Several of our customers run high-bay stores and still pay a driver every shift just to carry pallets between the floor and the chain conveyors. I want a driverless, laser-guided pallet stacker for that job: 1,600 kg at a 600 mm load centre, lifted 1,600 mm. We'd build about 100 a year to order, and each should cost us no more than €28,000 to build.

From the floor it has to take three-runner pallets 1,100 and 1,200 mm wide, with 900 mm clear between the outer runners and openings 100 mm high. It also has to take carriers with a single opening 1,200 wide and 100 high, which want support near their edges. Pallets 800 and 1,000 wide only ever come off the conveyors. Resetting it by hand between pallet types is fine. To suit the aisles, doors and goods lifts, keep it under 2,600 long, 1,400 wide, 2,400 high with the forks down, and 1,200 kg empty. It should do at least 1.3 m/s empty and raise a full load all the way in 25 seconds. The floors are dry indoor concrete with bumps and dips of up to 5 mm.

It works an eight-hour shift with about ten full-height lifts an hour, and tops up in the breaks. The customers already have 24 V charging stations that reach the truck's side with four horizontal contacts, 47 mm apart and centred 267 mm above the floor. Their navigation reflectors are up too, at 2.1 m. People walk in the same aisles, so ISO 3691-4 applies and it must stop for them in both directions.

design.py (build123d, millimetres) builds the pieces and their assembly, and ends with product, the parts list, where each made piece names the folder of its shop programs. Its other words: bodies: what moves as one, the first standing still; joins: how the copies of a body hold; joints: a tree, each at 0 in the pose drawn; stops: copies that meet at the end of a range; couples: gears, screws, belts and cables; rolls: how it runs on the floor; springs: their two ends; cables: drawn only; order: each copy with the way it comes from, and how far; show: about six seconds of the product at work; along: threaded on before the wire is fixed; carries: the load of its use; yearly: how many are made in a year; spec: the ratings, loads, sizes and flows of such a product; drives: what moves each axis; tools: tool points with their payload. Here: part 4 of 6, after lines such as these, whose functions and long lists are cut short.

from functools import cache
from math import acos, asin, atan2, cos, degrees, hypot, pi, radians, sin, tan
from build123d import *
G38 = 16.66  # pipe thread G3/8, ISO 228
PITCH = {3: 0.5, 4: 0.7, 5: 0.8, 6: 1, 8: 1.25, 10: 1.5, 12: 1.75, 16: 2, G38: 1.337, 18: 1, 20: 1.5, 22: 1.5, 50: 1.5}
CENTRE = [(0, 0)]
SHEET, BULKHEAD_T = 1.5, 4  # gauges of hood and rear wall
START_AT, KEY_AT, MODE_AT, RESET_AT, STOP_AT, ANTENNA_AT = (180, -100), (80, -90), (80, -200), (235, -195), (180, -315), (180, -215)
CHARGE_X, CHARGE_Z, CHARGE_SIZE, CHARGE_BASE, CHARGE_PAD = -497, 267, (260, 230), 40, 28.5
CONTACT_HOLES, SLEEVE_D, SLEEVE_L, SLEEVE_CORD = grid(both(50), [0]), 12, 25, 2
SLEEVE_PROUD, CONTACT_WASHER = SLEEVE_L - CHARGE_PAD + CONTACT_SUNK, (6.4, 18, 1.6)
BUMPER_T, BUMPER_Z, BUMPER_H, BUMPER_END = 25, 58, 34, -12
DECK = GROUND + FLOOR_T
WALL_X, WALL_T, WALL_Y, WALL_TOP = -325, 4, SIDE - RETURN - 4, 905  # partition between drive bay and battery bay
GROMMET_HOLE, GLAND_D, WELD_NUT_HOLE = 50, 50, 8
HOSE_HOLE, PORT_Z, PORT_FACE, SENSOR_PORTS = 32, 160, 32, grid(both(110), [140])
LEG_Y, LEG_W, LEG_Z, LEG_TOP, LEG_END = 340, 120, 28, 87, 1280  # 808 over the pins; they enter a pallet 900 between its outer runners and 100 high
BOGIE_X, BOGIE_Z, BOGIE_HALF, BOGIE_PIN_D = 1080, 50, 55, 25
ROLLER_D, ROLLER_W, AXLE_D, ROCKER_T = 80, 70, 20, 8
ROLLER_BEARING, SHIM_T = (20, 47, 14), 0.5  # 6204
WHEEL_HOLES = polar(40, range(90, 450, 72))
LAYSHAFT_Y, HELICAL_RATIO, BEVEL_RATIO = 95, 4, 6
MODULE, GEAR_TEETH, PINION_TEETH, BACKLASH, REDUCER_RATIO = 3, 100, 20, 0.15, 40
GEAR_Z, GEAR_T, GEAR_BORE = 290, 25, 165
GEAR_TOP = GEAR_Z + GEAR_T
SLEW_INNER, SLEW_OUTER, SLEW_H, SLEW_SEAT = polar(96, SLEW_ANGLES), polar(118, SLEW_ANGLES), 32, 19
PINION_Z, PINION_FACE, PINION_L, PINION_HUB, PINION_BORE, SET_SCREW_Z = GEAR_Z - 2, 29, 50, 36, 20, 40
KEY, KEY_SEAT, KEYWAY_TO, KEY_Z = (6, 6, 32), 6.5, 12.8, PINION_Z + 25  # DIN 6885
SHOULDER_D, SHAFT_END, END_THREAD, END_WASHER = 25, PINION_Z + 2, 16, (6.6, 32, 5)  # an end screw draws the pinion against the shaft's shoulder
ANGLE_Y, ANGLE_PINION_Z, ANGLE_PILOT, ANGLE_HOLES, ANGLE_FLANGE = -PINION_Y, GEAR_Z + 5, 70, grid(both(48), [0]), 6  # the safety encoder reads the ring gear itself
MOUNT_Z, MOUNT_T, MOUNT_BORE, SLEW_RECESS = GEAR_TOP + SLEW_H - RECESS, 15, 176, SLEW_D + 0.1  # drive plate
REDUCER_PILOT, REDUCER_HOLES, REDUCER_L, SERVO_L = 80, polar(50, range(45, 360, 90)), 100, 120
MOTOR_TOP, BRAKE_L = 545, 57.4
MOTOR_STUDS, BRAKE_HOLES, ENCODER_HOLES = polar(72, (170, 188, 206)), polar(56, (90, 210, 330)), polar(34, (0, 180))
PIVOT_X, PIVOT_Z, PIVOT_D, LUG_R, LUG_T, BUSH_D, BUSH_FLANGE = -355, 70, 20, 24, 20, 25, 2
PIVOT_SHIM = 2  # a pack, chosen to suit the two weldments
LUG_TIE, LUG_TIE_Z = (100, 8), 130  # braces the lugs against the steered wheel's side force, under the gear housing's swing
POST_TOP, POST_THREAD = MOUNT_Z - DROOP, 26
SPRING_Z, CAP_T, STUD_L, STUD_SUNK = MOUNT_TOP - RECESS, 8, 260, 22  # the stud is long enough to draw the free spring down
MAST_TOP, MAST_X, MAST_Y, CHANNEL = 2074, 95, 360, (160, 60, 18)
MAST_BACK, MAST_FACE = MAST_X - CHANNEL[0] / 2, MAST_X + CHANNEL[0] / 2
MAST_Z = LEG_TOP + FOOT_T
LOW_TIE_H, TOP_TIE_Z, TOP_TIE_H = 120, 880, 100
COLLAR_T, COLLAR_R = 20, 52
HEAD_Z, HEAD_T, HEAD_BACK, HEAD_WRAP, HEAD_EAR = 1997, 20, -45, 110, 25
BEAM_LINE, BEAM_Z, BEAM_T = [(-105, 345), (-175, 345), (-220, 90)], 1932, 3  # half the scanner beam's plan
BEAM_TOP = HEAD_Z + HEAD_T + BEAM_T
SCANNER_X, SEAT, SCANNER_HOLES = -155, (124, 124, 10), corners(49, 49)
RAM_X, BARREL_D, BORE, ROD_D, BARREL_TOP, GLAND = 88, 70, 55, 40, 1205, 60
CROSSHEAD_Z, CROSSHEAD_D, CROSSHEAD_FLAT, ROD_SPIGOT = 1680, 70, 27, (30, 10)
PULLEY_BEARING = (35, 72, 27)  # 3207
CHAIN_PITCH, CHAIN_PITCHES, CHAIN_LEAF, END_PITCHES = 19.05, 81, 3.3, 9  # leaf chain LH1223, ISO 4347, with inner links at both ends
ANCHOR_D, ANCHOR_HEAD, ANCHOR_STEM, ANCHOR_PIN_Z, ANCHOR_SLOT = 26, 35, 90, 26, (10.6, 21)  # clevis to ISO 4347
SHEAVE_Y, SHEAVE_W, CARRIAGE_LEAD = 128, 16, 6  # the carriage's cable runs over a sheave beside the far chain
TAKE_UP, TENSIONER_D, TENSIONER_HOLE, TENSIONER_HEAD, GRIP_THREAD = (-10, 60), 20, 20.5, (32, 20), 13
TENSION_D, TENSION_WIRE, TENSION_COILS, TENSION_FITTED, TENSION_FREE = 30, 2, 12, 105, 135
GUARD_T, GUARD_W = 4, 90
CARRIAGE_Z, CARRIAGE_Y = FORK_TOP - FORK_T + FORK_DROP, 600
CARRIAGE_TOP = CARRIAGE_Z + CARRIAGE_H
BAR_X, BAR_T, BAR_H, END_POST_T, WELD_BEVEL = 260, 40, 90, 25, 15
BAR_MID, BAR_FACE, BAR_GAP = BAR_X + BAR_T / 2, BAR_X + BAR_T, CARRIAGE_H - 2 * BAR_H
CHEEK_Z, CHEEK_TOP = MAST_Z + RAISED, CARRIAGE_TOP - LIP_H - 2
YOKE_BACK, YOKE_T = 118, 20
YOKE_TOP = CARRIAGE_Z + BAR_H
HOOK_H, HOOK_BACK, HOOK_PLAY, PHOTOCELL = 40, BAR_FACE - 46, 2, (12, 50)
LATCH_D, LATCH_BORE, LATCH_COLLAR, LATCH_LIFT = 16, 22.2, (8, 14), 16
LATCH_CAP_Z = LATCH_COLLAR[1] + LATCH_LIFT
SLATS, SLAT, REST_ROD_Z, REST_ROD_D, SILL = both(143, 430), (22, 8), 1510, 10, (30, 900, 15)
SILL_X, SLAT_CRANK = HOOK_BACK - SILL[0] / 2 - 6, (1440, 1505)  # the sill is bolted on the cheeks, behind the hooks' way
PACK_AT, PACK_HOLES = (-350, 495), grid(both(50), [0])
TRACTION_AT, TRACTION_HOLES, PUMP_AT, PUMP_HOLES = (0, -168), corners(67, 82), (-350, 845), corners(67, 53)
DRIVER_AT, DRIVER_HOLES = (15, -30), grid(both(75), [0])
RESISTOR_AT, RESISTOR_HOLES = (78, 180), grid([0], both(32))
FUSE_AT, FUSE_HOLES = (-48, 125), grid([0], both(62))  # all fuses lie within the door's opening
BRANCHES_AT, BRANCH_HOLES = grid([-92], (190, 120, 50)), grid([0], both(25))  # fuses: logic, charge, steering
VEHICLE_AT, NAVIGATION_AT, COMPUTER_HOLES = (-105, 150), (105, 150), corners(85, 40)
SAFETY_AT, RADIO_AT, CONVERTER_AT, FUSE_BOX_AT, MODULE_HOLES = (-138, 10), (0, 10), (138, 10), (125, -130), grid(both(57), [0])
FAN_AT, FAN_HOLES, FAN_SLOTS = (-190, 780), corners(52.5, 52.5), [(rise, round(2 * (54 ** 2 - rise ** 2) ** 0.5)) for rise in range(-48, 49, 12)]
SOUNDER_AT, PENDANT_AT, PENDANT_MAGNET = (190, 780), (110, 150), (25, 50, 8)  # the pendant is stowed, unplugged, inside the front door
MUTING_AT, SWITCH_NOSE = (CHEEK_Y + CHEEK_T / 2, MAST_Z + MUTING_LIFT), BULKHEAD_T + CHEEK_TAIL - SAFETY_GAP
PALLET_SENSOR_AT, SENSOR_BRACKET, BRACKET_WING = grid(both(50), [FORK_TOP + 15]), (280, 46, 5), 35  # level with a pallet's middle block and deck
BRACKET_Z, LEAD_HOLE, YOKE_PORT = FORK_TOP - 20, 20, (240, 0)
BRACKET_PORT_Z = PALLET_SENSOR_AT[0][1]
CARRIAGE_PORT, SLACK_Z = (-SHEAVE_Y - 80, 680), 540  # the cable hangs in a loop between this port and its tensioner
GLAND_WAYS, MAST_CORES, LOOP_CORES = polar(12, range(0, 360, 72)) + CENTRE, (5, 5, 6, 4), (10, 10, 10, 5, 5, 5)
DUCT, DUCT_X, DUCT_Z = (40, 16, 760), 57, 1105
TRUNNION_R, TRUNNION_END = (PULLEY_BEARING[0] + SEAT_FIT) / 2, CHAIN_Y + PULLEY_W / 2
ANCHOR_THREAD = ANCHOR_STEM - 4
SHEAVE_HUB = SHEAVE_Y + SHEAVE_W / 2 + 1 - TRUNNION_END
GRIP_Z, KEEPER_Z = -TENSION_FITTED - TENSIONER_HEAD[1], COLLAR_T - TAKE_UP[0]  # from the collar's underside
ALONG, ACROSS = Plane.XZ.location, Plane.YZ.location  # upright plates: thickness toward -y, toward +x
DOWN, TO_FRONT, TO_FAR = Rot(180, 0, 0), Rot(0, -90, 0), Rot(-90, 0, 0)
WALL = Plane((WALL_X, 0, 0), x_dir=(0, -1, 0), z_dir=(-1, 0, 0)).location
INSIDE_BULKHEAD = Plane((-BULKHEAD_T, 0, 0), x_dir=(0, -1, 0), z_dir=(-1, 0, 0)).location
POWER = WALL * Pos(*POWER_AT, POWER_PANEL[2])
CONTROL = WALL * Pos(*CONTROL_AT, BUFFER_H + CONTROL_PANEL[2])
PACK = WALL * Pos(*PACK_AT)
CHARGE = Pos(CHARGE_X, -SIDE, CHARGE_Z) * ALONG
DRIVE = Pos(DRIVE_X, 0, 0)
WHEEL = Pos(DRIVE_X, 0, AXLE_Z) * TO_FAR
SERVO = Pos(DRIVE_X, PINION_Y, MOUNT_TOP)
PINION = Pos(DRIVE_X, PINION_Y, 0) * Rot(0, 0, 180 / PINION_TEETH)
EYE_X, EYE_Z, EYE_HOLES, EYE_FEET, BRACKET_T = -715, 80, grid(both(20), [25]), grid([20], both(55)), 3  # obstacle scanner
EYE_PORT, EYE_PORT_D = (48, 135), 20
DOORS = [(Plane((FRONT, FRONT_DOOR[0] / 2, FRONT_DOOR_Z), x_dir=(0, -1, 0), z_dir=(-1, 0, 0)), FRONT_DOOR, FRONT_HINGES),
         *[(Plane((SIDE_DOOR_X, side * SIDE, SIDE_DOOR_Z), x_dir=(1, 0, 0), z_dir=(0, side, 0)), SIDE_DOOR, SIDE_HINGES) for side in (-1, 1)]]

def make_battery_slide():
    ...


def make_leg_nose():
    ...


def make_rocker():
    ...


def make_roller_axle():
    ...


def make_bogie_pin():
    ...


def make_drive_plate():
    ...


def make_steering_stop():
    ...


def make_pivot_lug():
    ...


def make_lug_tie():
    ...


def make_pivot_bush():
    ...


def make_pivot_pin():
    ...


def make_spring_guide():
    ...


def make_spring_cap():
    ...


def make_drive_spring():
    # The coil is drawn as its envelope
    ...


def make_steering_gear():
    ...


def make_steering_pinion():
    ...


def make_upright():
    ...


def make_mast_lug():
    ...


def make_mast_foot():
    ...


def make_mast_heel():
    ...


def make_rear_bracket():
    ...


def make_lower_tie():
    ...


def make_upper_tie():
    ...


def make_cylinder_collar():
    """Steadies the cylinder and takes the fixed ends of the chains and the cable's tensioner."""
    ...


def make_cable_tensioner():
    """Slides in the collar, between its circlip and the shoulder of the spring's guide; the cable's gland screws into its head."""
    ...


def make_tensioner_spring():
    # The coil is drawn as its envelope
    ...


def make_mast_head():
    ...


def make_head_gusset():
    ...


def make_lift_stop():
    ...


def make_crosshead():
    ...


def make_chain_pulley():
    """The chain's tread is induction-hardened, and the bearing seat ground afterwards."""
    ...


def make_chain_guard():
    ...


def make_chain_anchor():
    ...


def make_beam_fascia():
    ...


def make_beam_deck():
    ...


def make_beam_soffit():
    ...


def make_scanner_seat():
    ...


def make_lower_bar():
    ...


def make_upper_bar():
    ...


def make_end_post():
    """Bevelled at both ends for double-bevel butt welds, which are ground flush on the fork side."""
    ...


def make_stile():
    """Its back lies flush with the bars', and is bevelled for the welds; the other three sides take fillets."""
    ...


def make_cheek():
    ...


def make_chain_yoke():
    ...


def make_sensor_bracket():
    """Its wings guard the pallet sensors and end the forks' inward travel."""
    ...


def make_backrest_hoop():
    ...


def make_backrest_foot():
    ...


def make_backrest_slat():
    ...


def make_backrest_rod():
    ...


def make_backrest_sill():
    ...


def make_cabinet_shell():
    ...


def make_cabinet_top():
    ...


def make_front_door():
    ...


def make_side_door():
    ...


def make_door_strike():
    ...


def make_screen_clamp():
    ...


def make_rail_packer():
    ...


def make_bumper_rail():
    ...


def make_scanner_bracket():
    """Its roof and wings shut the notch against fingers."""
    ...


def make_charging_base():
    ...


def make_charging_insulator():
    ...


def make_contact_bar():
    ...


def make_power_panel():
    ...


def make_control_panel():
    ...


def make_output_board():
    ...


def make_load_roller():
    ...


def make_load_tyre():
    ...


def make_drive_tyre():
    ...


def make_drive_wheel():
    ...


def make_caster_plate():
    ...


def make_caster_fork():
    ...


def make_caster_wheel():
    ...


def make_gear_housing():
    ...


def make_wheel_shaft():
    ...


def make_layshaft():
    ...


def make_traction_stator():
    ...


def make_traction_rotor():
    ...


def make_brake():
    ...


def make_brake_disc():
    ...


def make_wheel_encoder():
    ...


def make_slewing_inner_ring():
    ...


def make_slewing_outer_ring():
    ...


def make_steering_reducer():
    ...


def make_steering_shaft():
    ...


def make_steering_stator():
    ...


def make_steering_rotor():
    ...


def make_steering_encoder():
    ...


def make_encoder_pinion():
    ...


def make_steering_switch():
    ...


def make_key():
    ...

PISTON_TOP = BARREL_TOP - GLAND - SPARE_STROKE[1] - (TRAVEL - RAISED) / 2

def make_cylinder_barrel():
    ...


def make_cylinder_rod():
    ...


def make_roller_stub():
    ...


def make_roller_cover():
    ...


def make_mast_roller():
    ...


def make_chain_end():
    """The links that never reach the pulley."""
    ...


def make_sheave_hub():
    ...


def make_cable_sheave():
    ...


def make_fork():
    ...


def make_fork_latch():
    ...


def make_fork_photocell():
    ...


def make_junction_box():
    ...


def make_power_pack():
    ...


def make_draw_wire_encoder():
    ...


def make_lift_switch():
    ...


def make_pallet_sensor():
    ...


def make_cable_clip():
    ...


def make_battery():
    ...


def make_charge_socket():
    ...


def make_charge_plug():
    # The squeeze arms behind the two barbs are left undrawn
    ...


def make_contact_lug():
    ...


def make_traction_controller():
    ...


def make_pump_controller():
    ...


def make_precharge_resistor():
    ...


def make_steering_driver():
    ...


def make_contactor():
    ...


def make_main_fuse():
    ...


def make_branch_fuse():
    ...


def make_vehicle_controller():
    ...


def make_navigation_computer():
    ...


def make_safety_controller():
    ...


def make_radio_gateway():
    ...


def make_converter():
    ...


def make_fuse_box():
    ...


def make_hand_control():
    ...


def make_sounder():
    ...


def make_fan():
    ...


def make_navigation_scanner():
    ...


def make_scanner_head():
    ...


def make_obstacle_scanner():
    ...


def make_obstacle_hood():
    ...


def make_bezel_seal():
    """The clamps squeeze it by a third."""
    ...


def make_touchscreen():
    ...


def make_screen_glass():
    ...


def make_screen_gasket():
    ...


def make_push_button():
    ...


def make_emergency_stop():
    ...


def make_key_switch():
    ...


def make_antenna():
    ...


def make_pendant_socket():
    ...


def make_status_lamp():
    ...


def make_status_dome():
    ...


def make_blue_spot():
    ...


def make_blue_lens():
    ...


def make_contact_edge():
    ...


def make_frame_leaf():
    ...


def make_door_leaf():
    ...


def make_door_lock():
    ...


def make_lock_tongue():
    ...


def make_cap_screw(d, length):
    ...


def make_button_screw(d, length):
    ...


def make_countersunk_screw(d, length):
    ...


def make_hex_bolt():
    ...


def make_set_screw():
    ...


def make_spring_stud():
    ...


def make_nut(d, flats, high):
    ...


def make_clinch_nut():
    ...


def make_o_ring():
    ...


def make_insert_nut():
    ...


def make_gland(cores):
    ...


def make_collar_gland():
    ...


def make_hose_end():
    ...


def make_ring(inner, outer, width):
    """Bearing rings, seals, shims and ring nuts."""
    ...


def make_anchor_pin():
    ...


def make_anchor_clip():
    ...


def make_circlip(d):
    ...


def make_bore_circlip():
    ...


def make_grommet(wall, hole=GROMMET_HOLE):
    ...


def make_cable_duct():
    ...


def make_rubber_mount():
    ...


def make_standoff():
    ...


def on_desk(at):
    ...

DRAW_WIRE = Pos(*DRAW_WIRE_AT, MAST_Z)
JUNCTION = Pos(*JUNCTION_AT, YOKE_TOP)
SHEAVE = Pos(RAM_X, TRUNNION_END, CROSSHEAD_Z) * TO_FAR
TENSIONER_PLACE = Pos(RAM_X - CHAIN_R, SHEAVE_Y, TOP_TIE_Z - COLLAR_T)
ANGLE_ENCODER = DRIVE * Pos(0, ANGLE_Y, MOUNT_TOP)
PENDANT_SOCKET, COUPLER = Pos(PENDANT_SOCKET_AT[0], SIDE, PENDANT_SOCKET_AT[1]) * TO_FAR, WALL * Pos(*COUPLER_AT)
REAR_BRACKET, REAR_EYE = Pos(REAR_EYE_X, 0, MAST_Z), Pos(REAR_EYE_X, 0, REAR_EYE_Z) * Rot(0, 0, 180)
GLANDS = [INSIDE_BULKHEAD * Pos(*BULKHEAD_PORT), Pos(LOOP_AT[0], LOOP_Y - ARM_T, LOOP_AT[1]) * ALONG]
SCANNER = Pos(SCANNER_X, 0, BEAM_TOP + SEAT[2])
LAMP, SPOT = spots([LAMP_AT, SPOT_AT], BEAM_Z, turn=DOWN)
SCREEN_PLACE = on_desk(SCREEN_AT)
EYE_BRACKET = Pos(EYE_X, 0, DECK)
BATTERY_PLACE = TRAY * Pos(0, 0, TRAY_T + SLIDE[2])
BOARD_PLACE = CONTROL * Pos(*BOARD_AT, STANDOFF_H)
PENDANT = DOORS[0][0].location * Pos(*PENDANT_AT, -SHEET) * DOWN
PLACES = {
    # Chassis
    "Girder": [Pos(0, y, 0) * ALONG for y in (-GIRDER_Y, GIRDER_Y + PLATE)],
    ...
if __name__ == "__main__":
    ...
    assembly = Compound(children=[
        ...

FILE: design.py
        *[place * make_leg_nose() for place in PLACES["Leg nose"]],  # Leg nose
        *[place * make_rocker() for place in PLACES["Rocker"]],  # Rocker
        *[place * make_roller_axle() for place in PLACES["Roller axle"]],  # Roller axle
        *[place * make_load_roller() for place in PLACES["Load roller"]],  # Load roller
        *[place * make_load_tyre() for place in PLACES["Load tyre"]],  # Load tyre
        *[place * make_ring(AXLE_D, 28.6, ROLLER_BEARING[2]) for place in PLACES["Roller bearing inner"]],  # Roller bearing inner
        *[place * make_ring(28.7, *ROLLER_BEARING[1:]) for place in PLACES["Roller bearing outer"]],  # Roller bearing outer
        *[place * make_ring(AXLE_D + 0.1, 28, SHIM_T) for place in PLACES["Roller shim"]],  # Roller shim
        *[place * make_bogie_pin() for place in PLACES["Bogie pin"]],  # Bogie pin
        *[place * make_circlip(BOGIE_PIN_D) for place in PLACES["Bogie circlip"]],  # Bogie circlip
        *[place * make_caster_plate() for place in PLACES["Caster plate"]],  # Caster plate
        *[place * make_caster_fork() for place in PLACES["Caster fork"]],  # Caster fork
        *[place * make_caster_wheel() for place in PLACES["Caster wheel"]],  # Caster wheel
        *[place * make_cap_screw(10, 25) for place in PLACES["Caster screw"]],  # Caster screw
        DRIVE * Pos(0, 0, MOUNT_Z) * make_drive_plate(),  # Drive plate-1
        *[place * make_pivot_lug() for place in PLACES["Pivot lug"]],  # Pivot lug
        Pos(PIVOT_X, 0, LUG_TIE_Z) * ACROSS * make_lug_tie(),  # Lug tie-1
        *[place * make_pivot_bush() for place in PLACES["Pivot bush"]],  # Pivot bush
        *[place * make_ring(PIVOT_D + 0.1, 28, PIVOT_SHIM) for place in PLACES["Pivot shim"]],  # Pivot shim
        *[place * make_pivot_pin() for place in PLACES["Pivot pin"]],  # Pivot pin
        *[place * make_circlip(PIVOT_D) for place in PLACES["Pivot circlip"]],  # Pivot circlip
        *[place * make_drive_spring() for place in PLACES["Drive spring"]],  # Drive spring
        *[place * make_spring_guide() for place in PLACES["Spring guide"]],  # Spring guide
        *[place * make_spring_cap() for place in PLACES["Spring cap"]],  # Spring cap
        *[place * make_spring_stud() for place in PLACES["Spring stud"]],  # Spring stud
        *[place * make_nut(12, 18, 10.8) for place in PLACES["Spring nut"]],  # Spring nut
        *[place * make_nut(12, 18, 6) for place in PLACES["Spring locknut"]],  # Spring locknut
        DRIVE * Pos(0, 0, GEAR_TOP) * make_slewing_outer_ring(),  # Slewing outer ring-1

        DRIVE * Pos(0, 0, GEAR_TOP) * make_slewing_inner_ring(),  # Slewing inner ring-1
        *[place * make_cap_screw(8, 30) for place in PLACES["Outer ring screw"]],  # Outer ring screw
        *[place * make_cap_screw(8, 35) for place in PLACES["Inner ring screw"]],  # Inner ring screw
        DRIVE * Pos(0, 0, GEAR_Z) * make_steering_gear(),  # Steering gear-1
        *[place * make_cap_screw(8, 16) for place in PLACES["Steering dog"]],  # Steering dog
        *[place * make_steering_stop() for place in PLACES["Steering stop"]],  # Steering stop
        *[place * make_steering_switch() for place in PLACES["Steering switch"]],  # Steering switch
        PINION * Pos(0, 0, PINION_Z) * make_steering_pinion(),  # Steering pinion-1
        PINION * Pos(KEY_SEAT + KEY[0] / 2, 0, KEY_Z) * make_key(),  # Pinion key-1
        PINION * Pos(0.01 - PINION_HUB / 2, 0, PINION_Z + SET_SCREW_Z) * TO_FRONT * make_set_screw(),  # Pinion set screw-1
        PINION * Pos(0, 0, PINION_Z - END_WASHER[2]) * make_ring(*END_WASHER),  # Pinion end washer-1
        PINION * Pos(0, 0, PINION_Z - END_WASHER[2]) * DOWN * make_cap_screw(6, 20),  # Pinion end screw-1
        SERVO * make_steering_reducer(),  # Steering reducer-1
        PINION * make_steering_shaft(),  # Steering shaft-1
        SERVO * Pos(0, 0, REDUCER_L) * make_steering_stator(),  # Steering stator-1
        SERVO * Pos(0, 0, REDUCER_L) * make_steering_rotor(),  # Steering rotor-1
        *[place * make_cap_screw(6, 20) for place in PLACES["Reducer screw"]],  # Reducer screw
        ANGLE_ENCODER * make_steering_encoder(),  # Steering encoder-1
        DRIVE * Pos(0, ANGLE_Y, ANGLE_PINION_Z) * Rot(0, 0, 180 / PINION_TEETH) * make_encoder_pinion(),  # Encoder pinion-1
        *[place * make_cap_screw(6, 16) for place in PLACES["Steering encoder screw"]],  # Steering encoder screw
        DRIVE * make_gear_housing(),  # Gear housing-1
        WHEEL * make_wheel_shaft(),  # Wheel shaft-1
        *[place * make_ring(40, 68, 19) for place in PLACES["Wheel shaft bearing"]],  # Wheel shaft bearing
        WHEEL * Pos(0, 0, 42) * make_ring(40, 62, 7),  # Wheel shaft seal-1
        DRIVE * Pos(0, LAYSHAFT_Y, 0) * make_layshaft(),  # Layshaft-1
        *[place * make_ring(*ROLLER_BEARING) for place in PLACES["Layshaft bearing"]],  # Layshaft bearing
        DRIVE * make_traction_stator(),  # Traction stator-1
        DRIVE * make_traction_rotor(),  # Traction rotor-1
        *[place * make_ring(25, 52, 15) for place in PLACES["Motor bearing"]],  # Motor bearing
        *[place * make_cap_screw(10, 35) for place in PLACES["Gear housing screw"]],  # Gear housing screw
        WHEEL * make_drive_wheel(),  # Drive wheel-1
        WHEEL * make_drive_tyre(),  # Drive tyre-1
        *[place * make_cap_screw(10, 30) for place in PLACES["Wheel screw"]],  # Wheel screw
        DRIVE * Pos(0, 0, MOTOR_TOP) * make_brake(),  # Brake-1
        DRIVE * Pos(0, 0, MOTOR_TOP) * make_brake_disc(),  # Brake disc-1
        *[place * make_cap_screw(6, 70) for place in PLACES["Brake screw"]],  # Brake screw
        DRIVE * Pos(0, 0, MOTOR_TOP + BRAKE_L) * make_wheel_encoder(),  # Wheel encoder-1
        DRIVE * Pos(0, 0, MOTOR_TOP + BRAKE_L + 4) * make_ring(10.05, 29, 8),  # Encoder magnet-1
        *[place * make_cap_screw(4, 12) for place in PLACES["Encoder screw"]],  # Encoder screw
        *[place * make_upright() for place in PLACES["Upright"]],  # Upright
        Pos(0, 0, LEG_TOP) * make_mast_foot(),  # Mast foot-1
        *[place * make_mast_heel() for place in PLACES["Mast heel"]],  # Mast heel
        *[place * make_mast_lug() for place in PLACES["Mast lug"]],  # Mast lug
        *[place * make_ring(6.4, 18, 1.6) for place in PLACES["Lug washer"]],  # Lug washer
        *[place * make_button_screw(6, 8) for place in PLACES["Lug screw"]],  # Lug screw
        REAR_BRACKET * make_rear_bracket(),  # Rear bracket-1
        *[place * make_cap_screw(6, 12) for place in PLACES["Rear bracket screw"]],  # Rear bracket screw
        REAR_EYE * make_obstacle_scanner(),  # Rear scanner-1
        REAR_EYE * Pos(-30, 0, 0) * make_obstacle_hood(),  # Rear hood-1
        *[place * make_cap_screw(4, 10) for place in PLACES["Rear scanner screw"]],  # Rear scanner screw
        ACROSS * make_lower_tie(),  # Lower tie-1
        ACROSS * make_upper_tie(),  # Upper tie-1
        Pos(0, 0, TOP_TIE_Z - COLLAR_T) * make_cylinder_collar(),  # Cylinder collar-1
        Pos(0, 0, HEAD_Z) * make_mast_head(),  # Mast head-1
        *[place * make_head_gusset() for place in PLACES["Head gusset"]],  # Head gusset
        *[place * make_cap_screw(12, 20) for place in PLACES["Tie bolt"]],  # Tie bolt
        *[place * make_cap_screw(12, 100) for place in PLACES["Heel bolt"]],  # Heel bolt
        *[place * make_cap_screw(12, 30) for place in PLACES["Foot bolt"]],  # Foot bolt
        *[place * make_lift_stop() for place in PLACES["Lift stop"]],  # Lift stop
        *[place * make_cap_screw(12, 40) for place in PLACES["Lift stop screw"]],  # Lift stop screw
        DRAW_WIRE * make_draw_wire_encoder(),  # Draw-wire encoder-1
        *[place * make_lift_switch() for place in PLACES["Lift switch"]],  # Lift switch
        *[place * make_cap_screw(4, 12) for place in PLACES["Draw-wire screw"]],  # Draw-wire screw
        *[place * make_cap_screw(3, 16) for place in PLACES["Lift switch screw"]],  # Lift switch screw
        Pos(RAM_X, 0, 0) * make_cylinder_barrel(),  # Cylinder barrel-1
        Pos(RAM_X, 0, 0) * make_cylinder_rod(),  # Cylinder rod-1
        Pos(RAM_X, 0, PISTON_TOP - 40) * make_ring(45, BORE + 1.6, 7),  # Piston seal-1
        Pos(RAM_X, 0, BARREL_TOP - 12) * make_ring(ROD_D, 50, 7),  # Rod wiper-1
        Pos(RAM_X, 0, LEG_TOP) * DOWN * make_countersunk_screw(10, 30),  # Cylinder screw-1
        Pos(RAM_X, 0, CROSSHEAD_Z) * ALONG * make_crosshead(),  # Crosshead-1
        Pos(RAM_X, 0, CROSSHEAD_Z + CROSSHEAD_FLAT) * make_chain_guard(),  # Chain guard-1
        Pos(RAM_X, 0, CROSSHEAD_Z + CROSSHEAD_FLAT + GUARD_T) * make_cap_screw(12, 70),  # Crosshead screw-1
        *[place * make_chain_pulley() for place in PLACES["Chain pulley"]],  # Chain pulley
        *[place * make_ring(PULLEY_BEARING[0], 50, PULLEY_BEARING[2]) for place in PLACES["Pulley bearing inner"]],  # Pulley bearing inner
        *[place * make_ring(50.1, *PULLEY_BEARING[1:]) for place in PLACES["Pulley bearing outer"]],  # Pulley bearing outer
        *[place * make_circlip(PULLEY_BEARING[0]) for place in PLACES["Trunnion circlip"]],  # Trunnion circlip
        *[place * make_bore_circlip() for place in PLACES["Pulley circlip"]],  # Pulley circlip
        *[place * make_chain_anchor() for place in PLACES["Chain anchor"]],  # Chain anchor
        *[place * make_nut(16, 24, 8) for place in PLACES["Adjusting nut"]],  # Adjusting nut
        *[place * make_anchor_pin() for place in PLACES["Anchor pin"]],  # Anchor pin
        *[place * make_chain_end() for place in PLACES["Chain end"]],  # Chain end
        *[place * make_anchor_clip() for place in PLACES["Anchor clip"]],  # Anchor clip
        *[place * make_nut(16, 24, 14.8) for place in PLACES["Anchor nut"]],  # Anchor nut
        *[place * make_nut(16, 24, 8) for place in PLACES["Anchor locknut"]],  # Anchor locknut
        SHEAVE * make_sheave_hub(),  # Sheave hub-1
        SHEAVE * Pos(0, 0, SHEAVE_Y - TRUNNION_END) * make_cable_sheave(),  # Cable sheave-1
        SHEAVE * Pos(0, 0, SHEAVE_HUB) * make_cap_screw(10, 50),  # Sheave screw-1
        TENSIONER_PLACE * make_cable_tensioner(),  # Cable tensioner-1
        TENSIONER_PLACE * Pos(0, 0, -TENSION_FITTED) * make_tensioner_spring(),  # Tensioner spring-1
        TENSIONER_PLACE * Pos(0, 0, KEEPER_Z) * make_circlip(TENSIONER_D),  # Tensioner circlip-1
        TENSIONER_PLACE * Pos(0, 0, GRIP_Z) * DOWN * make_collar_gland(),  # Collar gland-1
        PACK * make_power_pack(),  # Power pack-1
        *[place * make_cap_screw(10, 20) for place in PLACES["Power pack screw"]],  # Power pack screw
        *[place * make_hose_end() for place in PLACES["Hose end"]],  # Hose end
        Pos(BAR_MID, 0, CARRIAGE_Z) * make_lower_bar(),  # Lower bar-1
        Pos(BAR_MID, 0, CARRIAGE_TOP) * make_upper_bar(),  # Upper bar-1
        *[place * make_end_post() for place in PLACES["End post"]],  # End post
        *[place * make_stile() for place in PLACES["Stile"]],  # Stile
        *[place * make_cheek() for place in PLACES["Cheek"]],  # Cheek
        Pos(0, 0, YOKE_TOP - YOKE_T) * make_chain_yoke(),  # Chain yoke-1
        *[place * make_roller_stub() for place in PLACES["Roller stub"]],  # Roller stub
        *[place * make_mast_roller() for place in PLACES["Mast roller"]],  # Mast roller
        *[place * make_roller_cover() for place in PLACES["Roller cover"]],  # Roller cover
        *[place * make_fork() for place in PLACES["Fork"]],  # Fork
        *[place * make_fork_latch() for place in PLACES["Fork latch"]],  # Fork latch
        *[place * make_ring(LATCH_D + 0.2, LATCH_BORE, HOOK_H - LATCH_CAP_Z) for place in PLACES["Latch cap"]],  # Latch cap
        *[place * make_fork_photocell() for place in PLACES["Fork photocell"]],  # Fork photocell
        Pos(BAR_X, 0, 0) * make_sensor_bracket(),  # Sensor bracket-1
        Pos(BAR_X, 0, BRACKET_PORT_Z) * TO_FRONT * make_grommet(SENSOR_BRACKET[2], LEAD_HOLE),  # Sensor grommet-1
        Pos(*YOKE_PORT, YOKE_TOP - YOKE_T) * make_grommet(YOKE_T, LEAD_HOLE),  # Yoke grommet-1
        JUNCTION * make_junction_box(),  # Junction box-1
        *[place * make_cap_screw(4, 12) for place in PLACES["Junction screw"]],  # Junction screw
        *[place * make_pallet_sensor() for place in PLACES["Pallet sensor"]],  # Pallet sensor
        *[place * make_cap_screw(3, 16) for place in PLACES["Pallet sensor screw"]],  # Pallet sensor screw
        *[place * make_cable_clip() for place in PLACES["Cable clip"]],  # Cable clip
        *[place * make_cap_screw(3, 8) for place in PLACES["Cable clip screw"]],  # Cable clip screw
        Pos(BAR_MID, 0, 0) * make_backrest_hoop(),  # Backrest hoop-1
        *[place * make_backrest_foot() for place in PLACES["Backrest foot"]],  # Backrest foot
        *[place * make_backrest_slat() for place in PLACES["Backrest slat"]],  # Backrest slat
        Pos(BAR_MID, 0, REST_ROD_Z) * ALONG * make_backrest_rod(),  # Backrest rod-1
        Pos(SILL_X, 0, CHEEK_TOP) * make_backrest_sill(),  # Backrest sill-1
        *[place * make_hex_bolt() for place in PLACES["Backrest bolt"]],  # Backrest bolt
        *[place * make_cap_screw(10, 35) for place in PLACES["Sill bolt"]],  # Sill bolt
        Pos(0, 0, 0) * make_beam_fascia(),  # Beam fascia-1
        Pos(0, 0, BEAM_TOP - BEAM_T) * make_beam_deck(),  # Beam deck-1
        Pos(0, 0, BEAM_Z) * make_beam_soffit(),  # Beam soffit-1
        *[place * make_button_screw(8, 16) for place in PLACES["Beam screw"]],  # Beam screw
        Pos(SCANNER_X, 0, BEAM_TOP) * make_scanner_seat(),  # Scanner seat-1
        *[place * make_cap_screw(6, 12) for place in PLACES["Seat screw"]],  # Seat screw
        SCANNER * make_navigation_scanner(),  # Navigation scanner-1
        SCANNER * make_scanner_head(),  # Scanner head-1
        *[place * make_cap_screw(6, 20) for place in PLACES["Scanner screw"]],  # Scanner screw
        LAMP * make_status_lamp(),  # Status lamp-1
        LAMP * make_status_dome(),  # Status dome-1
        SPOT * make_blue_spot(),  # Blue spot-1
        SPOT * make_blue_lens(),  # Blue lens-1
        *[place * make_ring(22, 29, 6) for place in PLACES["Lamp nut"]],  # Lamp nut
        Pos(0, 0, 0) * make_cabinet_shell(),  # Cabinet shell-1
        Pos(0, 0, 0) * make_cabinet_top(),  # Cabinet top-1
        *[place * make_door_strike() for place in PLACES["Door strike"]],  # Door strike
        *[place * make_clinch_nut() for place in PLACES["Shell nut"]],  # Shell nut
        *[place * make_button_screw(5, 10) for place in PLACES["Shell screw"]],  # Shell screw
        DOORS[0][0].location * make_front_door(),  # Front door-1
        *[place * make_side_door() for place in PLACES["Side door"]],  # Side door
        *[place * make_frame_leaf() for place in PLACES["Frame leaf"]],  # Frame leaf
        *[place * make_door_leaf() for place in PLACES["Door leaf"]],  # Door leaf
        *[place * make_button_screw(5, 8) for place in PLACES["Frame leaf screw"]],  # Frame leaf screw
        *[place * make_button_screw(5, 8) for place in PLACES["Door leaf screw"]],  # Door leaf screw
        *[place * make_door_lock() for place in PLACES["Door lock"]],  # Door lock
        *[place * make_lock_tongue() for place in PLACES["Lock tongue"]],  # Lock tongue
        *[place * make_button_screw(4, 8) for place in PLACES["Lock screw"]],  # Lock screw
        SCREEN_PLACE * make_touchscreen(),  # Touchscreen-1
        SCREEN_PLACE * make_screen_glass(),  # Screen glass-1
        SCREEN_PLACE * make_screen_gasket(),  # Screen gasket-1
        SCREEN_PLACE * make_bezel_seal(),  # Bezel seal-1
        *[place * make_screen_clamp() for place in PLACES["Screen clamp"]],  # Screen clamp
        *[place * make_cap_screw(4, 12) for place in PLACES["Screen screw"]],  # Screen screw
        on_desk(START_AT) * make_push_button(),  # Start button-1
        on_desk(MODE_AT) * make_push_button(),  # Mode button-1
        on_desk(RESET_AT) * make_push_button(),  # Reset button-1
        on_desk(KEY_AT) * make_key_switch(),  # Key switch-1
        on_desk(STOP_AT) * make_emergency_stop(),  # Emergency stop-1
        on_desk(ANTENNA_AT) * make_antenna(),  # Antenna-1
        *[place * make_ring(22, 29, 6) for place in PLACES["Desk nut"]],  # Desk nut
        CHARGE * make_charging_base(),  # Charging base-1
        CHARGE * Pos(0, 0, CHARGE_BASE) * make_charging_insulator(),  # Charging insulator-1
        *[place * make_contact_bar() for place in PLACES["Contact bar"]],  # Contact bar
        *[place * make_countersunk_screw(6, 45) for place in PLACES["Contact screw"]],  # Contact screw
        *[place * make_ring(6.4, SLEEVE_D, SLEEVE_L) for place in PLACES["Contact sleeve"]],  # Contact sleeve
        *[place * make_o_ring() for place in PLACES["Contact O-ring"]],  # Contact O-ring
        *[place * make_ring(*CONTACT_WASHER) for place in PLACES["Contact washer"]],  # Contact washer
        *[place * make_contact_lug() for place in PLACES["Contact lug"]],  # Contact lug
        *[place * make_insert_nut() for place in PLACES["Contact nut"]],  # Contact nut
        *[place * make_cap_screw(6, 60) for place in PLACES["Charging screw"]],  # Charging screw
        CHARGE * Pos(0, 0, -SHEET) * make_grommet(SHEET),  # Shell grommet-1
        Pos(0, 0, BUMPER_Z) * make_rail_packer(),  # Rail packer-1
        Pos(0, 0, BUMPER_Z) * make_bumper_rail(),  # Bumper rail-1
        *[place * make_button_screw(6, 16) for place in PLACES["Side rail screw"]],  # Side rail screw
        *[place * make_button_screw(6, 16) for place in PLACES["Front rail screw"]],  # Front rail screw
        Pos(0, 0, BUMPER_Z) * make_contact_edge(),  # Contact edge-1
        EYE_BRACKET * make_scanner_bracket(),  # Scanner bracket-1
        *[place * make_cap_screw(6, 12) for place in PLACES["Bracket screw"]],  # Bracket screw
        Pos(EYE_X, 0, EYE_Z) * make_obstacle_scanner(),  # Obstacle scanner-1
        Pos(EYE_X - 30, 0, EYE_Z) * make_obstacle_hood(),  # Obstacle hood-1
        *[place * make_cap_screw(4, 10) for place in PLACES["Obstacle screw"]],  # Obstacle screw
        BATTERY_PLACE * make_battery(),  # Battery-1
        *[place * make_cap_screw(6, 25) for place in PLACES["Battery screw"]],  # Battery screw
        *[place * make_battery_slide() for place in PLACES["Battery slide"]],  # Battery slide
        *[place * make_countersunk_screw(4, 16) for place in PLACES["Slide screw"]],  # Slide screw
        *[place * make_cap_screw(8, 20) for place in PLACES["Battery stop screw"]],  # Battery stop screw
        POWER * make_power_panel(),  # Power panel-1
        *[place * make_cap_screw(6, 20) for place in PLACES["Power panel screw"]],  # Power panel screw
        POWER * Pos(*TRACTION_AT) * make_traction_controller(),  # Traction controller-1
        POWER * Pos(*DRIVER_AT) * make_steering_driver(),  # Steering driver-1
        *[place * make_contactor() for place in PLACES["Contactor"]],  # Contactor
        POWER * Pos(*RESISTOR_AT) * make_precharge_resistor(),  # Precharge resistor-1
        POWER * Pos(*FUSE_AT) * make_main_fuse(),  # Main fuse-1
        POWER * Pos(*BRANCHES_AT[0]) * make_branch_fuse(),  # Logic fuse-1
        POWER * Pos(*BRANCHES_AT[1]) * make_branch_fuse(),  # Charge fuse-1
        POWER * Pos(*BRANCHES_AT[2]) * make_branch_fuse(),  # Steering fuse-1
        *[place * make_cap_screw(4, 10) for place in PLACES["Power screw"]],  # Power screw
        *[place * make_rubber_mount() for place in PLACES["Rubber mount"]],  # Rubber mount
        CONTROL * make_control_panel(),  # Control panel-1
        *[place * make_insert_nut() for place in PLACES["Control panel nut"]],  # Control panel nut
        CONTROL * Pos(*VEHICLE_AT) * make_vehicle_controller(),  # Vehicle controller-1
        CONTROL * Pos(*NAVIGATION_AT) * make_navigation_computer(),  # Navigation computer-1
        CONTROL * Pos(*SAFETY_AT) * make_safety_controller(),  # Safety controller-1
        CONTROL * Pos(*RADIO_AT) * make_radio_gateway(),  # Radio gateway-1
        CONTROL * Pos(*CONVERTER_AT) * make_converter(),  # Converter-1
        CONTROL * Pos(*FUSE_BOX_AT) * make_fuse_box(),  # Fuse box-1
        *[place * make_cap_screw(4, 10) for place in PLACES["Control screw"]],  # Control screw
        *[place * make_standoff() for place in PLACES["Standoff"]],  # Standoff
        BOARD_PLACE * make_output_board(),  # Output board-1
        *[place * make_cap_screw(3, 6) for place in PLACES["Board screw"]],  # Board screw
        PENDANT * make_hand_control(),  # Hand control-1
        PENDANT * make_ring(*PENDANT_MAGNET),  # Pendant magnet-1
        PENDANT_SOCKET * make_pendant_socket(),  # Pendant socket-1
        PENDANT_SOCKET * Pos(0, 0, -SHEET - 6) * make_ring(22, 29, 6),  # Socket nut-1
        COUPLER * make_charge_socket(),  # Charge socket-1
        COUPLER * make_charge_plug(),  # Charge plug-1
        *[place * make_cap_screw(4, 10) for place in PLACES["Charge socket screw"]],  # Charge socket screw
        WALL * Pos(*PUMP_AT) * make_pump_controller(),  # Pump controller-1
        *[place * make_cap_screw(4, 10) for place in PLACES["Pump controller screw"]],  # Pump controller screw
        INSIDE_BULKHEAD * Pos(*FAN_AT) * make_fan(),  # Fan-1
        *[place * make_cap_screw(4, 30) for place in PLACES["Fan screw"]],  # Fan screw
        INSIDE_BULKHEAD * Pos(*SOUNDER_AT) * make_sounder(),  # Sounder-1
        *[place * make_cap_screw(4, 8) for place in PLACES["Sounder screw"]],  # Sounder screw
        *[place * make_grommet(WALL_T) for place in PLACES["Partition grommet"]],  # Partition grommet
        GLANDS[0] * make_gland(MAST_CORES),  # Mast gland-1
        GLANDS[1] * make_gland(LOOP_CORES),  # Loop gland-1
        *[place * make_nut(GLAND_D, 60, 10) for place in PLACES["Gland nut"]],  # Gland nut
        Pos(EYE_X, *EYE_PORT) * ACROSS * make_grommet(BRACKET_T, EYE_PORT_D),  # Scanner grommet-1
        *[place * make_grommet(BULKHEAD_T + MAST_BACK, HOSE_HOLE) for place in PLACES["Mast grommet"]],  # Mast grommet
        INSIDE_BULKHEAD * Pos(*CARRIAGE_PORT, -BULKHEAD_T) * make_grommet(BULKHEAD_T, LEAD_HOLE),  # Bulkhead grommet-1
        Pos(DUCT_X, MAST_Y, DUCT_Z) * make_cable_duct(),  # Cable duct-1
    ])


# ======== The product
S235, S355, S460, DC01, C45, CRMO, ACETAL = "mild steel S235", "structural steel S355", "structural steel S460", "steel DC01", "steel C45", "alloy steel 42CrMo4", "acetal (POM)"
YELLOW, BLACK, GREY, ZINC, PLASTIC, RUBBER = "#ecd00e paint", "#141517 paint", "#a9aca8 paint", "zinc steel", "black plastic", "black rubber"
LOAD_ROLLER = "polyurethane load roller 80 x 70, seats 47 x 14, 600 kg"
CASTER = "heavy swivel castor, plate 135 x 110, 125 x 50 polyurethane on iron, 550 kg"
SLEWING_RING = "four-point slewing bearing 170 x 256 x 32, sealed"
STEERING_UNIT = "servo motor 24 V 400 W, 3000 rpm, with absolute encoder and planetary reducer 40:1"
DRIVE_UNIT = "vertical drive unit: AC motor 24 V 1.5 kW, 3000 rpm, on a helical and bevel gearbox 24:1"
DRIVE_WHEEL = "polyurethane drive wheel 230 x 75, five holes, 1200 kg"
BRAKE = "spring-applied brake set to 10 N m, 24 V, bore 20, 128 x 57.4, with flange and hand release"
CYLINDER = "hydraulic cylinder 55/40 x 846, single-acting, with burst valve, 200 bar"
POWER_PACK = "hydraulic power pack: motor 24 V 2.2 kW, pump 2.5 ml, 200 bar relief, check, seat and proportional lowering valves, 6 l tank"
PULLEY_BALLS = "double-row ball bearing 3207-2RS, 35 x 72 x 27"
COMBINED_ROLLER = "combined roller bearing 123 x 37, weld-in stub 60, with adjustable side-thrust roller"
LEAF_CHAIN = f"leaf chain LH1223, {CHAIN_PITCHES} pitches, inner links at both ends, 49 kN"
CABLE_SHEAVE = "cable sheave 130 x 16, nylon, with ball bearing and hub, bore 10"
FORK_ARM = "forged fork arm 100 x 45 x 1200, ISO 2328 class 3A, ISO 2330, 1250 kg at 600, with spring latch and tip photocell 24 V"
LIDAR = "navigation laser scanner, 360 degrees, 24 V 15 W"
SAFETY_SCANNER = "obstacle laser scanner, three fields, 24 V 4 W"
BEACON, SPOT_LAMP = "LED status lamp 24 V 2 W, dome 58", "blue LED spot lamp 24 V 6 W, on a swivel bracket"
HINGE = "cabinet hinge 85 x 60, stop at 110 degrees, tapped M5"
LOCK = "swing-handle cabinet lock 152 x 30, quarter-turn tongue"
PANEL_PC = "touchscreen 10 inch, 24 V 10 W"
HAND_CONTROL = "hand control pendant 24 V, six buttons, with a magnet in its back and a coiled lead of 3 m with plug"
ANGLE_UNIT = "slewing-ring safety encoder, absolute, two channels, PL d, CANopen Safety, 24 V, with measuring pinion module 3, 20 teeth"
CHARGE_COUPLER = "keyed power connector 120 A, two poles and two pilot contacts, panel socket and latching plug"


def made(folder, material, finish, **more):
    return {"folder": folder, "material": material, "finish": finish, **more}


def bought(name, grams, finish, material="steel", **more):
    return {"bought": name, "grams": grams, "finish": finish, "material": material, **more}


def xyz(place, x=0, y=0, z=0):
    return [round(v, 3) for v in (place * Pos(x, y, z)).position]


def tapped(d, points, start, end, plane=Plane.XY, male=False):
    return [{"male": male, "d": d, "pitch": PITCH[d], "from": xyz(plane.location, x, y, start), "to": xyz(plane.location, x, y, end)} for x, y in points]


def stud(d, start, end):
    return tapped(d, CENTRE, start, end, male=True)


def circlip(name, grams):
    return bought(name, grams, "blackened steel", "spring steel")


def grommet(wall, hole=GROMMET_HOLE):
    return bought(f"rubber grommet for a hole of {hole}, wall {wall}", 9, RUBBER, "rubber EPDM")


def gland(cores):
    return bought(f"cable gland M50 x 1.5, nylon, with an insert for cables of {', '.join(map(str, cores))}", 120, PLASTIC, "PA6", threads=stud(GLAND_D, 0, -15))


def fitting(name, grams, finish):
    return bought(name, grams, finish, "PA6", threads=stud(22, 0, -14))


def module(name, grams, finish):
    return bought(name, grams, finish, "PA6-GF30" if "plastic" in finish else "aluminium 6063-T6")


WELD_NUT = bought("hexagon weld nut DIN 929 M6, unplated", 3, GREY, S235, threads=tapped(6, CENTRE, -0.7, 4.3))
RING_NUT = bought("ring nut M22 x 1.5", 4, "grey plastic", "PA6", threads=tapped(22, CENTRE, 0, 6))
SCANNER_BASE = bought(SAFETY_SCANNER, 170, "#55566a paint", "aluminium A380", threads=tapped(4, EYE_HOLES, 0, -9, Plane.YZ))
SCANNER_HOOD = bought(SAFETY_SCANNER, 80, PLASTIC, "PC")
SAFETY_SWITCH = bought("inductive safety sensor M18 x 1, range 8 mm, two outputs, PL d, 24 V, with lock nut", 110, "nickel", threads=stud(18, 0, -SWITCH_NOSE))
PIECES = {
    # Chassis
    "Floor plate": made("floor_plate", S355, GREY),
    "Bulkhead": made("bulkhead", S355, GREY),
    "Partition": made("partition", S235, GREY),
    "Girder": made("girder", S355, GREY),
    "Caster rib": made("caster_rib", S355, GREY),
    "Caster shelf": made("caster_shelf", S355, GREY),
    "Side rim": made("side_rim", S235, GREY),
    "Front rim": made("front_rim", S235, GREY),
    "Stay": made("stay", S235, GREY),
    "Battery tray": made("battery_tray", S235, GREY),
    "Tray stop": made("tray_stop", S235, GREY),
    "Tray nut": WELD_NUT,
    "Partition nut": WELD_NUT,
    "Leg web": made("leg_web", S355, GREY),
    "Cable arm": made("cable_arm", S355, GREY),
    "Spring post": made("spring_post", S355, GREY, threads=tapped(12, CENTRE, POST_TOP - DECK, POST_TOP - DECK - POST_THREAD)),
    "Switch post": made("switch_post", S235, GREY),
    "Door switch": SAFETY_SWITCH,
    "Muting switch": SAFETY_SWITCH,
    "Cross beam": made("cross_beam", S355, GREY),
    "Leg side": made("leg_side", S355, GREY),
    "Leg top": made("leg_top", S355, GREY),
    "Leg sole": made("leg_sole", S355, GREY),
    "Leg nose": made("leg_nose", S235, GREY),
    # Bogies and casters
    "Rocker": made("rocker", S355, ZINC),
    "Roller axle": made("roller_axle", C45, "blackened steel"),
    "Load roller": bought(LOAD_ROLLER, 800, "steel"),
    "Load tyre": bought(LOAD_ROLLER, 160, "#2a2622 plastic", "TPU"),
    "Roller bearing inner": {"bought": "BEARING 6204"},
    "Roller bearing outer": {"bought": "BEARING 6204"},
    "Roller shim": bought("shim ring 20 x 28 x 0.5, steel, DIN 988", 1.2, "steel"),
    "Bogie pin": made("bogie_pin", C45, ZINC),
    "Bogie circlip": circlip("shaft circlip DIN 471 25 x 1.2, groove 23.9 x 1.3", 1.8),
    "Caster plate": bought(CASTER, 1600, ZINC),
    "Caster fork": bought(CASTER, 1400, ZINC),
    "Caster wheel": bought(CASTER, 1900, "#8a2a1c plastic", "cast iron"),
    "Caster screw": {"bought": "ISO4762 M10x25"},
    # Floating drive plate and steering
    "Drive plate": made("drive_plate", S355, BLACK),
    "Pivot lug": made("pivot_lug", S355, BLACK),
    "Lug tie": made("lug_tie", S355, BLACK),
    "Pivot bush": made("pivot_bush", "phosphor bronze", "bronze"),
    "Pivot shim": bought("pack of shim rings 20 x 28 x 2, steel, DIN 988", 5, "steel"),
    "Pivot pin": made("pivot_pin", C45, "blackened steel"),
    "Pivot circlip": circlip("shaft circlip DIN 471 20 x 1.2, groove 19 x 1.3", 1.3),
    "Drive spring": made("drive_spring", "spring steel", "blackened steel"),
    "Spring guide": made("spring_guide", C45, ZINC),
    "Spring cap": made("spring_cap", C45, ZINC),
    "Spring stud": {"bought": f"ROD M12x{STUD_L}"},
    "Spring nut": {"bought": "ISO4032 M12"},
    "Spring locknut": {"bought": "ISO4035 M12"},
    "Slewing outer ring": bought(SLEWING_RING, 3000, "steel", threads=tapped(8, SLEW_OUTER, SLEW_H, 4)),
    "Slewing inner ring": bought(SLEWING_RING, 2700, "steel"),
    "Outer ring screw": {"bought": "ISO4762 M8x30"},
    "Inner ring screw": {"bought": "ISO4762 M8x35"},
    "Steering gear": made("steering_gear", C45, "blackened steel"),
    "Steering dog": {"bought": "ISO4762 M8x16"},
    "Steering stop": made("steering_stop", S355, BLACK),
    "Steering switch": bought("inductive proximity sensor M8, range 4 mm, 24 V, with lock nut", 25, "nickel", threads=stud(8, 0, -34)),
    "Steering pinion": made("steering_pinion", CRMO, "blackened steel"),
    "Pinion key": bought("parallel key DIN 6885 B 6 x 6 x 32", 9, "steel"),
    "Pinion set screw": {"bought": "ISO4026 M6x8"},
    "Pinion end washer": bought("shaft end washer 6.6 x 32 x 5, steel", 30, "blackened steel"),
    "Pinion end screw": {"bought": "ISO4762 M6x20"},
    "Steering reducer": bought(STEERING_UNIT, 2100, "steel"),
    "Steering shaft": bought(STEERING_UNIT, 1100, "steel", threads=tapped(6, CENTRE, SHAFT_END, SHAFT_END + END_THREAD)),

    "Steering stator": bought(STEERING_UNIT, 1100, BLACK),
    "Steering rotor": bought(STEERING_UNIT, 450, "steel"),
    "Reducer screw": {"bought": "ISO4762 M6x20"},
    "Steering encoder": bought(ANGLE_UNIT, 520, "aluminium", "aluminium 6061-T6"),
    "Encoder pinion": bought(ANGLE_UNIT, 130, PLASTIC, "PA6"),
    "Steering encoder screw": {"bought": "ISO4762 M6x16"},
    # Traction
    "Gear housing": bought(DRIVE_UNIT, 19000, "dark grey paint", "cast iron"),
    "Wheel shaft": bought(DRIVE_UNIT, 3400, "steel", threads=tapped(10, WHEEL_HOLES, 20, 38)),
    "Wheel shaft bearing": bought(DRIVE_UNIT, 270, "steel"),
    "Wheel shaft seal": bought(DRIVE_UNIT, 20, RUBBER, "rubber NBR"),
    "Layshaft": bought(DRIVE_UNIT, 2600, "steel"),
    "Layshaft bearing": bought(DRIVE_UNIT, 110, "steel"),
    "Traction stator": bought(DRIVE_UNIT, 13000, BLACK, threads=tapped(6, BRAKE_HOLES, MOTOR_TOP, MOTOR_TOP - 16)),
    "Traction rotor": bought(DRIVE_UNIT, 6500, "steel"),
    "Motor bearing": bought(DRIVE_UNIT, 130, "steel"),
    "Gear housing screw": {"bought": "ISO4762 M10x35"},
    "Drive wheel": bought(DRIVE_WHEEL, 4300, "dark grey paint", "cast iron"),
    "Drive tyre": bought(DRIVE_WHEEL, 1400, "#8a2a1c plastic", "TPU"),
    "Wheel screw": {"bought": "ISO4762 M10x30"},
    "Brake": bought(BRAKE, 3200, ZINC, threads=tapped(4, ENCODER_HOLES, BRAKE_L, BRAKE_L - 10)),
    "Brake disc": bought(BRAKE, 255, "blackened steel"),
    "Brake screw": {"bought": "ISO4762 M6x70"},
    "Wheel encoder": bought("magnetic safety encoder, 64 lines, two independent A/B outputs, PL d, 12 to 24 V", 110, PLASTIC, "PA6"),
    "Encoder magnet": bought("multipole ring magnet 10 x 29 x 8", 22, "dark grey plastic", "ferrite"),
    "Encoder screw": {"bought": "ISO4762 M4x12"},
    # Mast
    "Upright": made("upright", S460, BLACK),
    "Mast foot": made("mast_foot", S355, BLACK),
    "Mast heel": made("mast_heel", S355, BLACK),
    "Mast lug": made("mast_lug", S355, BLACK),
    "Lug washer": bought("large washer 6.4 x 18 x 1.6, DIN 9021", 3, ZINC),
    "Lug screw": {"bought": "ISO7380 M6x8", "finish": ZINC},
    "Rear bracket": made("rear_bracket", S235, BLACK),
    "Rear bracket screw": {"bought": "ISO4762 M6x12"},
    "Rear scanner": SCANNER_BASE,
    "Rear hood": SCANNER_HOOD,
    "Rear scanner screw": {"bought": "ISO4762 M4x10"},
    "Lower tie": made("lower_tie", S355, BLACK),
    "Upper tie": made("upper_tie", S355, BLACK),
    "Cylinder collar": made("cylinder_collar", S355, BLACK),
    "Mast head": made("mast_head", S355, BLACK),
    "Head gusset": made("head_gusset", S355, BLACK),
    "Tie bolt": {"bought": "ISO4762 M12x20"},
    "Heel bolt": {"bought": "ISO4762 M12x100", "finish": "blackened steel"},
    "Foot bolt": {"bought": "ISO4762 M12x30", "finish": "blackened steel"},
    "Lift stop": made("lift_stop", S355, BLACK),
    "Lift stop screw": {"bought": "ISO4762 M12x40", "finish": "blackened steel"},
    "Draw-wire encoder": bought("draw-wire safety encoder 2000 mm, two channels, PL d, CANopen Safety, 24 V", 450, "aluminium", "aluminium 6061-T6"),
    "Lift switch": bought("inductive proximity sensor 40 x 26 x 12, range 4 mm, 24 V", 30, PLASTIC, "PBT-GF30"),
    "Draw-wire screw": {"bought": "ISO4762 M4x12"},
    "Lift switch screw": {"bought": "ISO4762 M3x16"},
    # Lift drive
    "Cylinder barrel": bought(CYLINDER, 15000, BLACK, threads=tapped(10, CENTRE, MAST_Z, MAST_Z + 20) + tapped(G38, [(0, PORT_Z)], -PORT_FACE, -17, Plane.YZ)),
    "Cylinder rod": bought(CYLINDER, 9960, "chrome", threads=tapped(12, CENTRE, CROSSHEAD_Z - CROSSHEAD_FLAT + ROD_SPIGOT[1], CROSSHEAD_Z - CROSSHEAD_FLAT - 20)),
    "Piston seal": bought(CYLINDER, 7, "blue rubber", "polyurethane rubber"),
    "Rod wiper": bought(CYLINDER, 6, "blue plastic", "TPU"),
    "Cylinder screw": {"bought": "ISO10642 M10x30"},
    "Crosshead": made("crosshead", CRMO, "blackened steel"),
    "Chain guard": made("chain_guard", S235, BLACK),
    "Crosshead screw": {"bought": "ISO4762 M12x70", "finish": "blackened steel"},
    "Chain pulley": made("chain_pulley", C45, "blackened steel"),
    "Pulley bearing inner": bought(PULLEY_BALLS, 170, "steel"),
    "Pulley bearing outer": bought(PULLEY_BALLS, 270, "steel"),
    "Trunnion circlip": circlip("shaft circlip DIN 471 35 x 1.5, groove 33 x 1.6", 4),
    "Pulley circlip": circlip("bore circlip DIN 472 72 x 2.5, groove 75 x 2.65", 18),
    "Chain anchor": made("chain_anchor", CRMO, "blackened steel", threads=stud(16, -ANCHOR_STEM, ANCHOR_THREAD - ANCHOR_STEM)),
    "Adjusting nut": {"bought": "ISO4035 M16"},
    "Anchor pin": bought("hardened anchor pin 7.94 x 30 for leaf chain LH1223, with head and groove", 14, "blackened steel"),
    "Anchor clip": {"bought": "DIN6799 7"},
    "Anchor nut": {"bought": "ISO4032 M16"},
    "Anchor locknut": {"bought": "ISO4035 M16"},
    "Chain end": bought(LEAF_CHAIN, 237, "blackened steel"),
    "Sheave hub": bought(CABLE_SHEAVE, 80, "steel"),
    "Cable sheave": bought(CABLE_SHEAVE, 210, PLASTIC, "PA6"),
    "Sheave screw": {"bought": "ISO4762 M10x50"},
    "Cable tensioner": made("cable_tensioner", ACETAL, PLASTIC),
    "Tensioner spring": made("tensioner_spring", "spring steel", "blackened steel"),
    "Tensioner circlip": circlip("shaft circlip DIN 471 20 x 1.2, groove 19 x 1.3", 1.3),
    "Collar gland": bought("cable gland M20 x 1.5, nylon", 11, PLASTIC, "PA6", threads=stud(20, 0, -10)),
    "Power pack": bought(POWER_PACK, 22000, "dark grey paint", threads=tapped(10, PACK_HOLES, 0, 20) + tapped(G38, CENTRE, 0, 15)),
    "Power pack screw": {"bought": "ISO4762 M10x20"},
    "Hose end": bought("crimped swivel hose end DN8, male G3/8 with captive seal, 350 bar", 75, ZINC, threads=stud(G38, 0, -12)),
    # Carriage
    "Lower bar": made("lower_bar", S355, BLACK),
    "Upper bar": made("upper_bar", S355, BLACK),
    "End post": made("end_post", S355, BLACK),
    "Stile": made("stile", S355, BLACK),
    "Cheek": made("cheek", S355, BLACK),
    "Chain yoke": made("chain_yoke", S355, BLACK),
    "Roller stub": bought(COMBINED_ROLLER, 1400, BLACK, S355),
    "Roller cover": bought(COMBINED_ROLLER, 400, "steel"),
    "Mast roller": bought(COMBINED_ROLLER, 2200, "steel"),
    "Fork": bought(FORK_ARM, 58000, BLACK),
    "Fork latch": bought(FORK_ARM, 190, ZINC),
    "Latch cap": bought(FORK_ARM, 13, ZINC),
    "Fork photocell": bought(FORK_ARM, 25, "nickel"),
    "Sensor bracket": made("sensor_bracket", S235, BLACK),
    "Sensor grommet": grommet(SENSOR_BRACKET[2], LEAD_HOLE),
    "Yoke grommet": grommet(YOKE_T, LEAD_HOLE),
    "Junction box": module("sensor junction box, four sockets and a cord grip, 24 V", 120, PLASTIC),
    "Junction screw": {"bought": "ISO4762 M4x12"},
    "Pallet sensor": bought("photoelectric sensor 40 x 26 x 12, 24 V", 30, PLASTIC, "PBT-GF30"),
    "Pallet sensor screw": {"bought": "ISO4762 M3x16"},
    "Cable clip": bought("P-clip for a cable of 4, nylon", 1, PLASTIC, "PA6"),
    "Cable clip screw": {"bought": "ISO4762 M3x8"},
    "Backrest hoop": made("backrest_hoop", S355, BLACK),
    "Backrest foot": made("backrest_foot", S355, BLACK),
    "Backrest slat": made("backrest_slat", S355, BLACK),
    "Backrest rod": made("backrest_rod", S235, BLACK),
    "Backrest sill": made("backrest_sill", S355, BLACK),
    "Backrest bolt": {"bought": "ISO4017 M12x30", "finish": ZINC},
    "Sill bolt": {"bought": "ISO4762 M10x35", "finish": "blackened steel"},
    # Scanner beam
    "Beam fascia": made("beam_fascia", S235, YELLOW),
    "Beam deck": made("beam_deck", S235, YELLOW),
    "Beam soffit": made("beam_soffit", S235, YELLOW),
    "Beam screw": {"bought": "ISO7380 M8x16"},
    "Scanner seat": made("scanner_seat", S235, YELLOW),
    "Seat screw": {"bought": "ISO4762 M6x12"},
    "Navigation scanner": bought(LIDAR, 700, "#3c4690 paint", "aluminium A380"),
    "Scanner head": bought(LIDAR, 600, PLASTIC, "PC"),
    "Scanner screw": {"bought": "ISO4762 M6x20"},
    "Status lamp": bought(BEACON, 60, PLASTIC, "PC", threads=stud(22, 0, -14)),
    "Status dome": bought(BEACON, 50, "#e6f7ea plastic", "PC"),
    "Blue spot": bought(SPOT_LAMP, 380, BLACK, "aluminium A380", threads=stud(22, 0, -14)),
    "Blue lens": bought(SPOT_LAMP, 30, "#1a1aff plastic", "PC"),
    "Lamp nut": RING_NUT,
    # Cabinet
    "Cabinet shell": made("cabinet_shell", DC01, YELLOW),
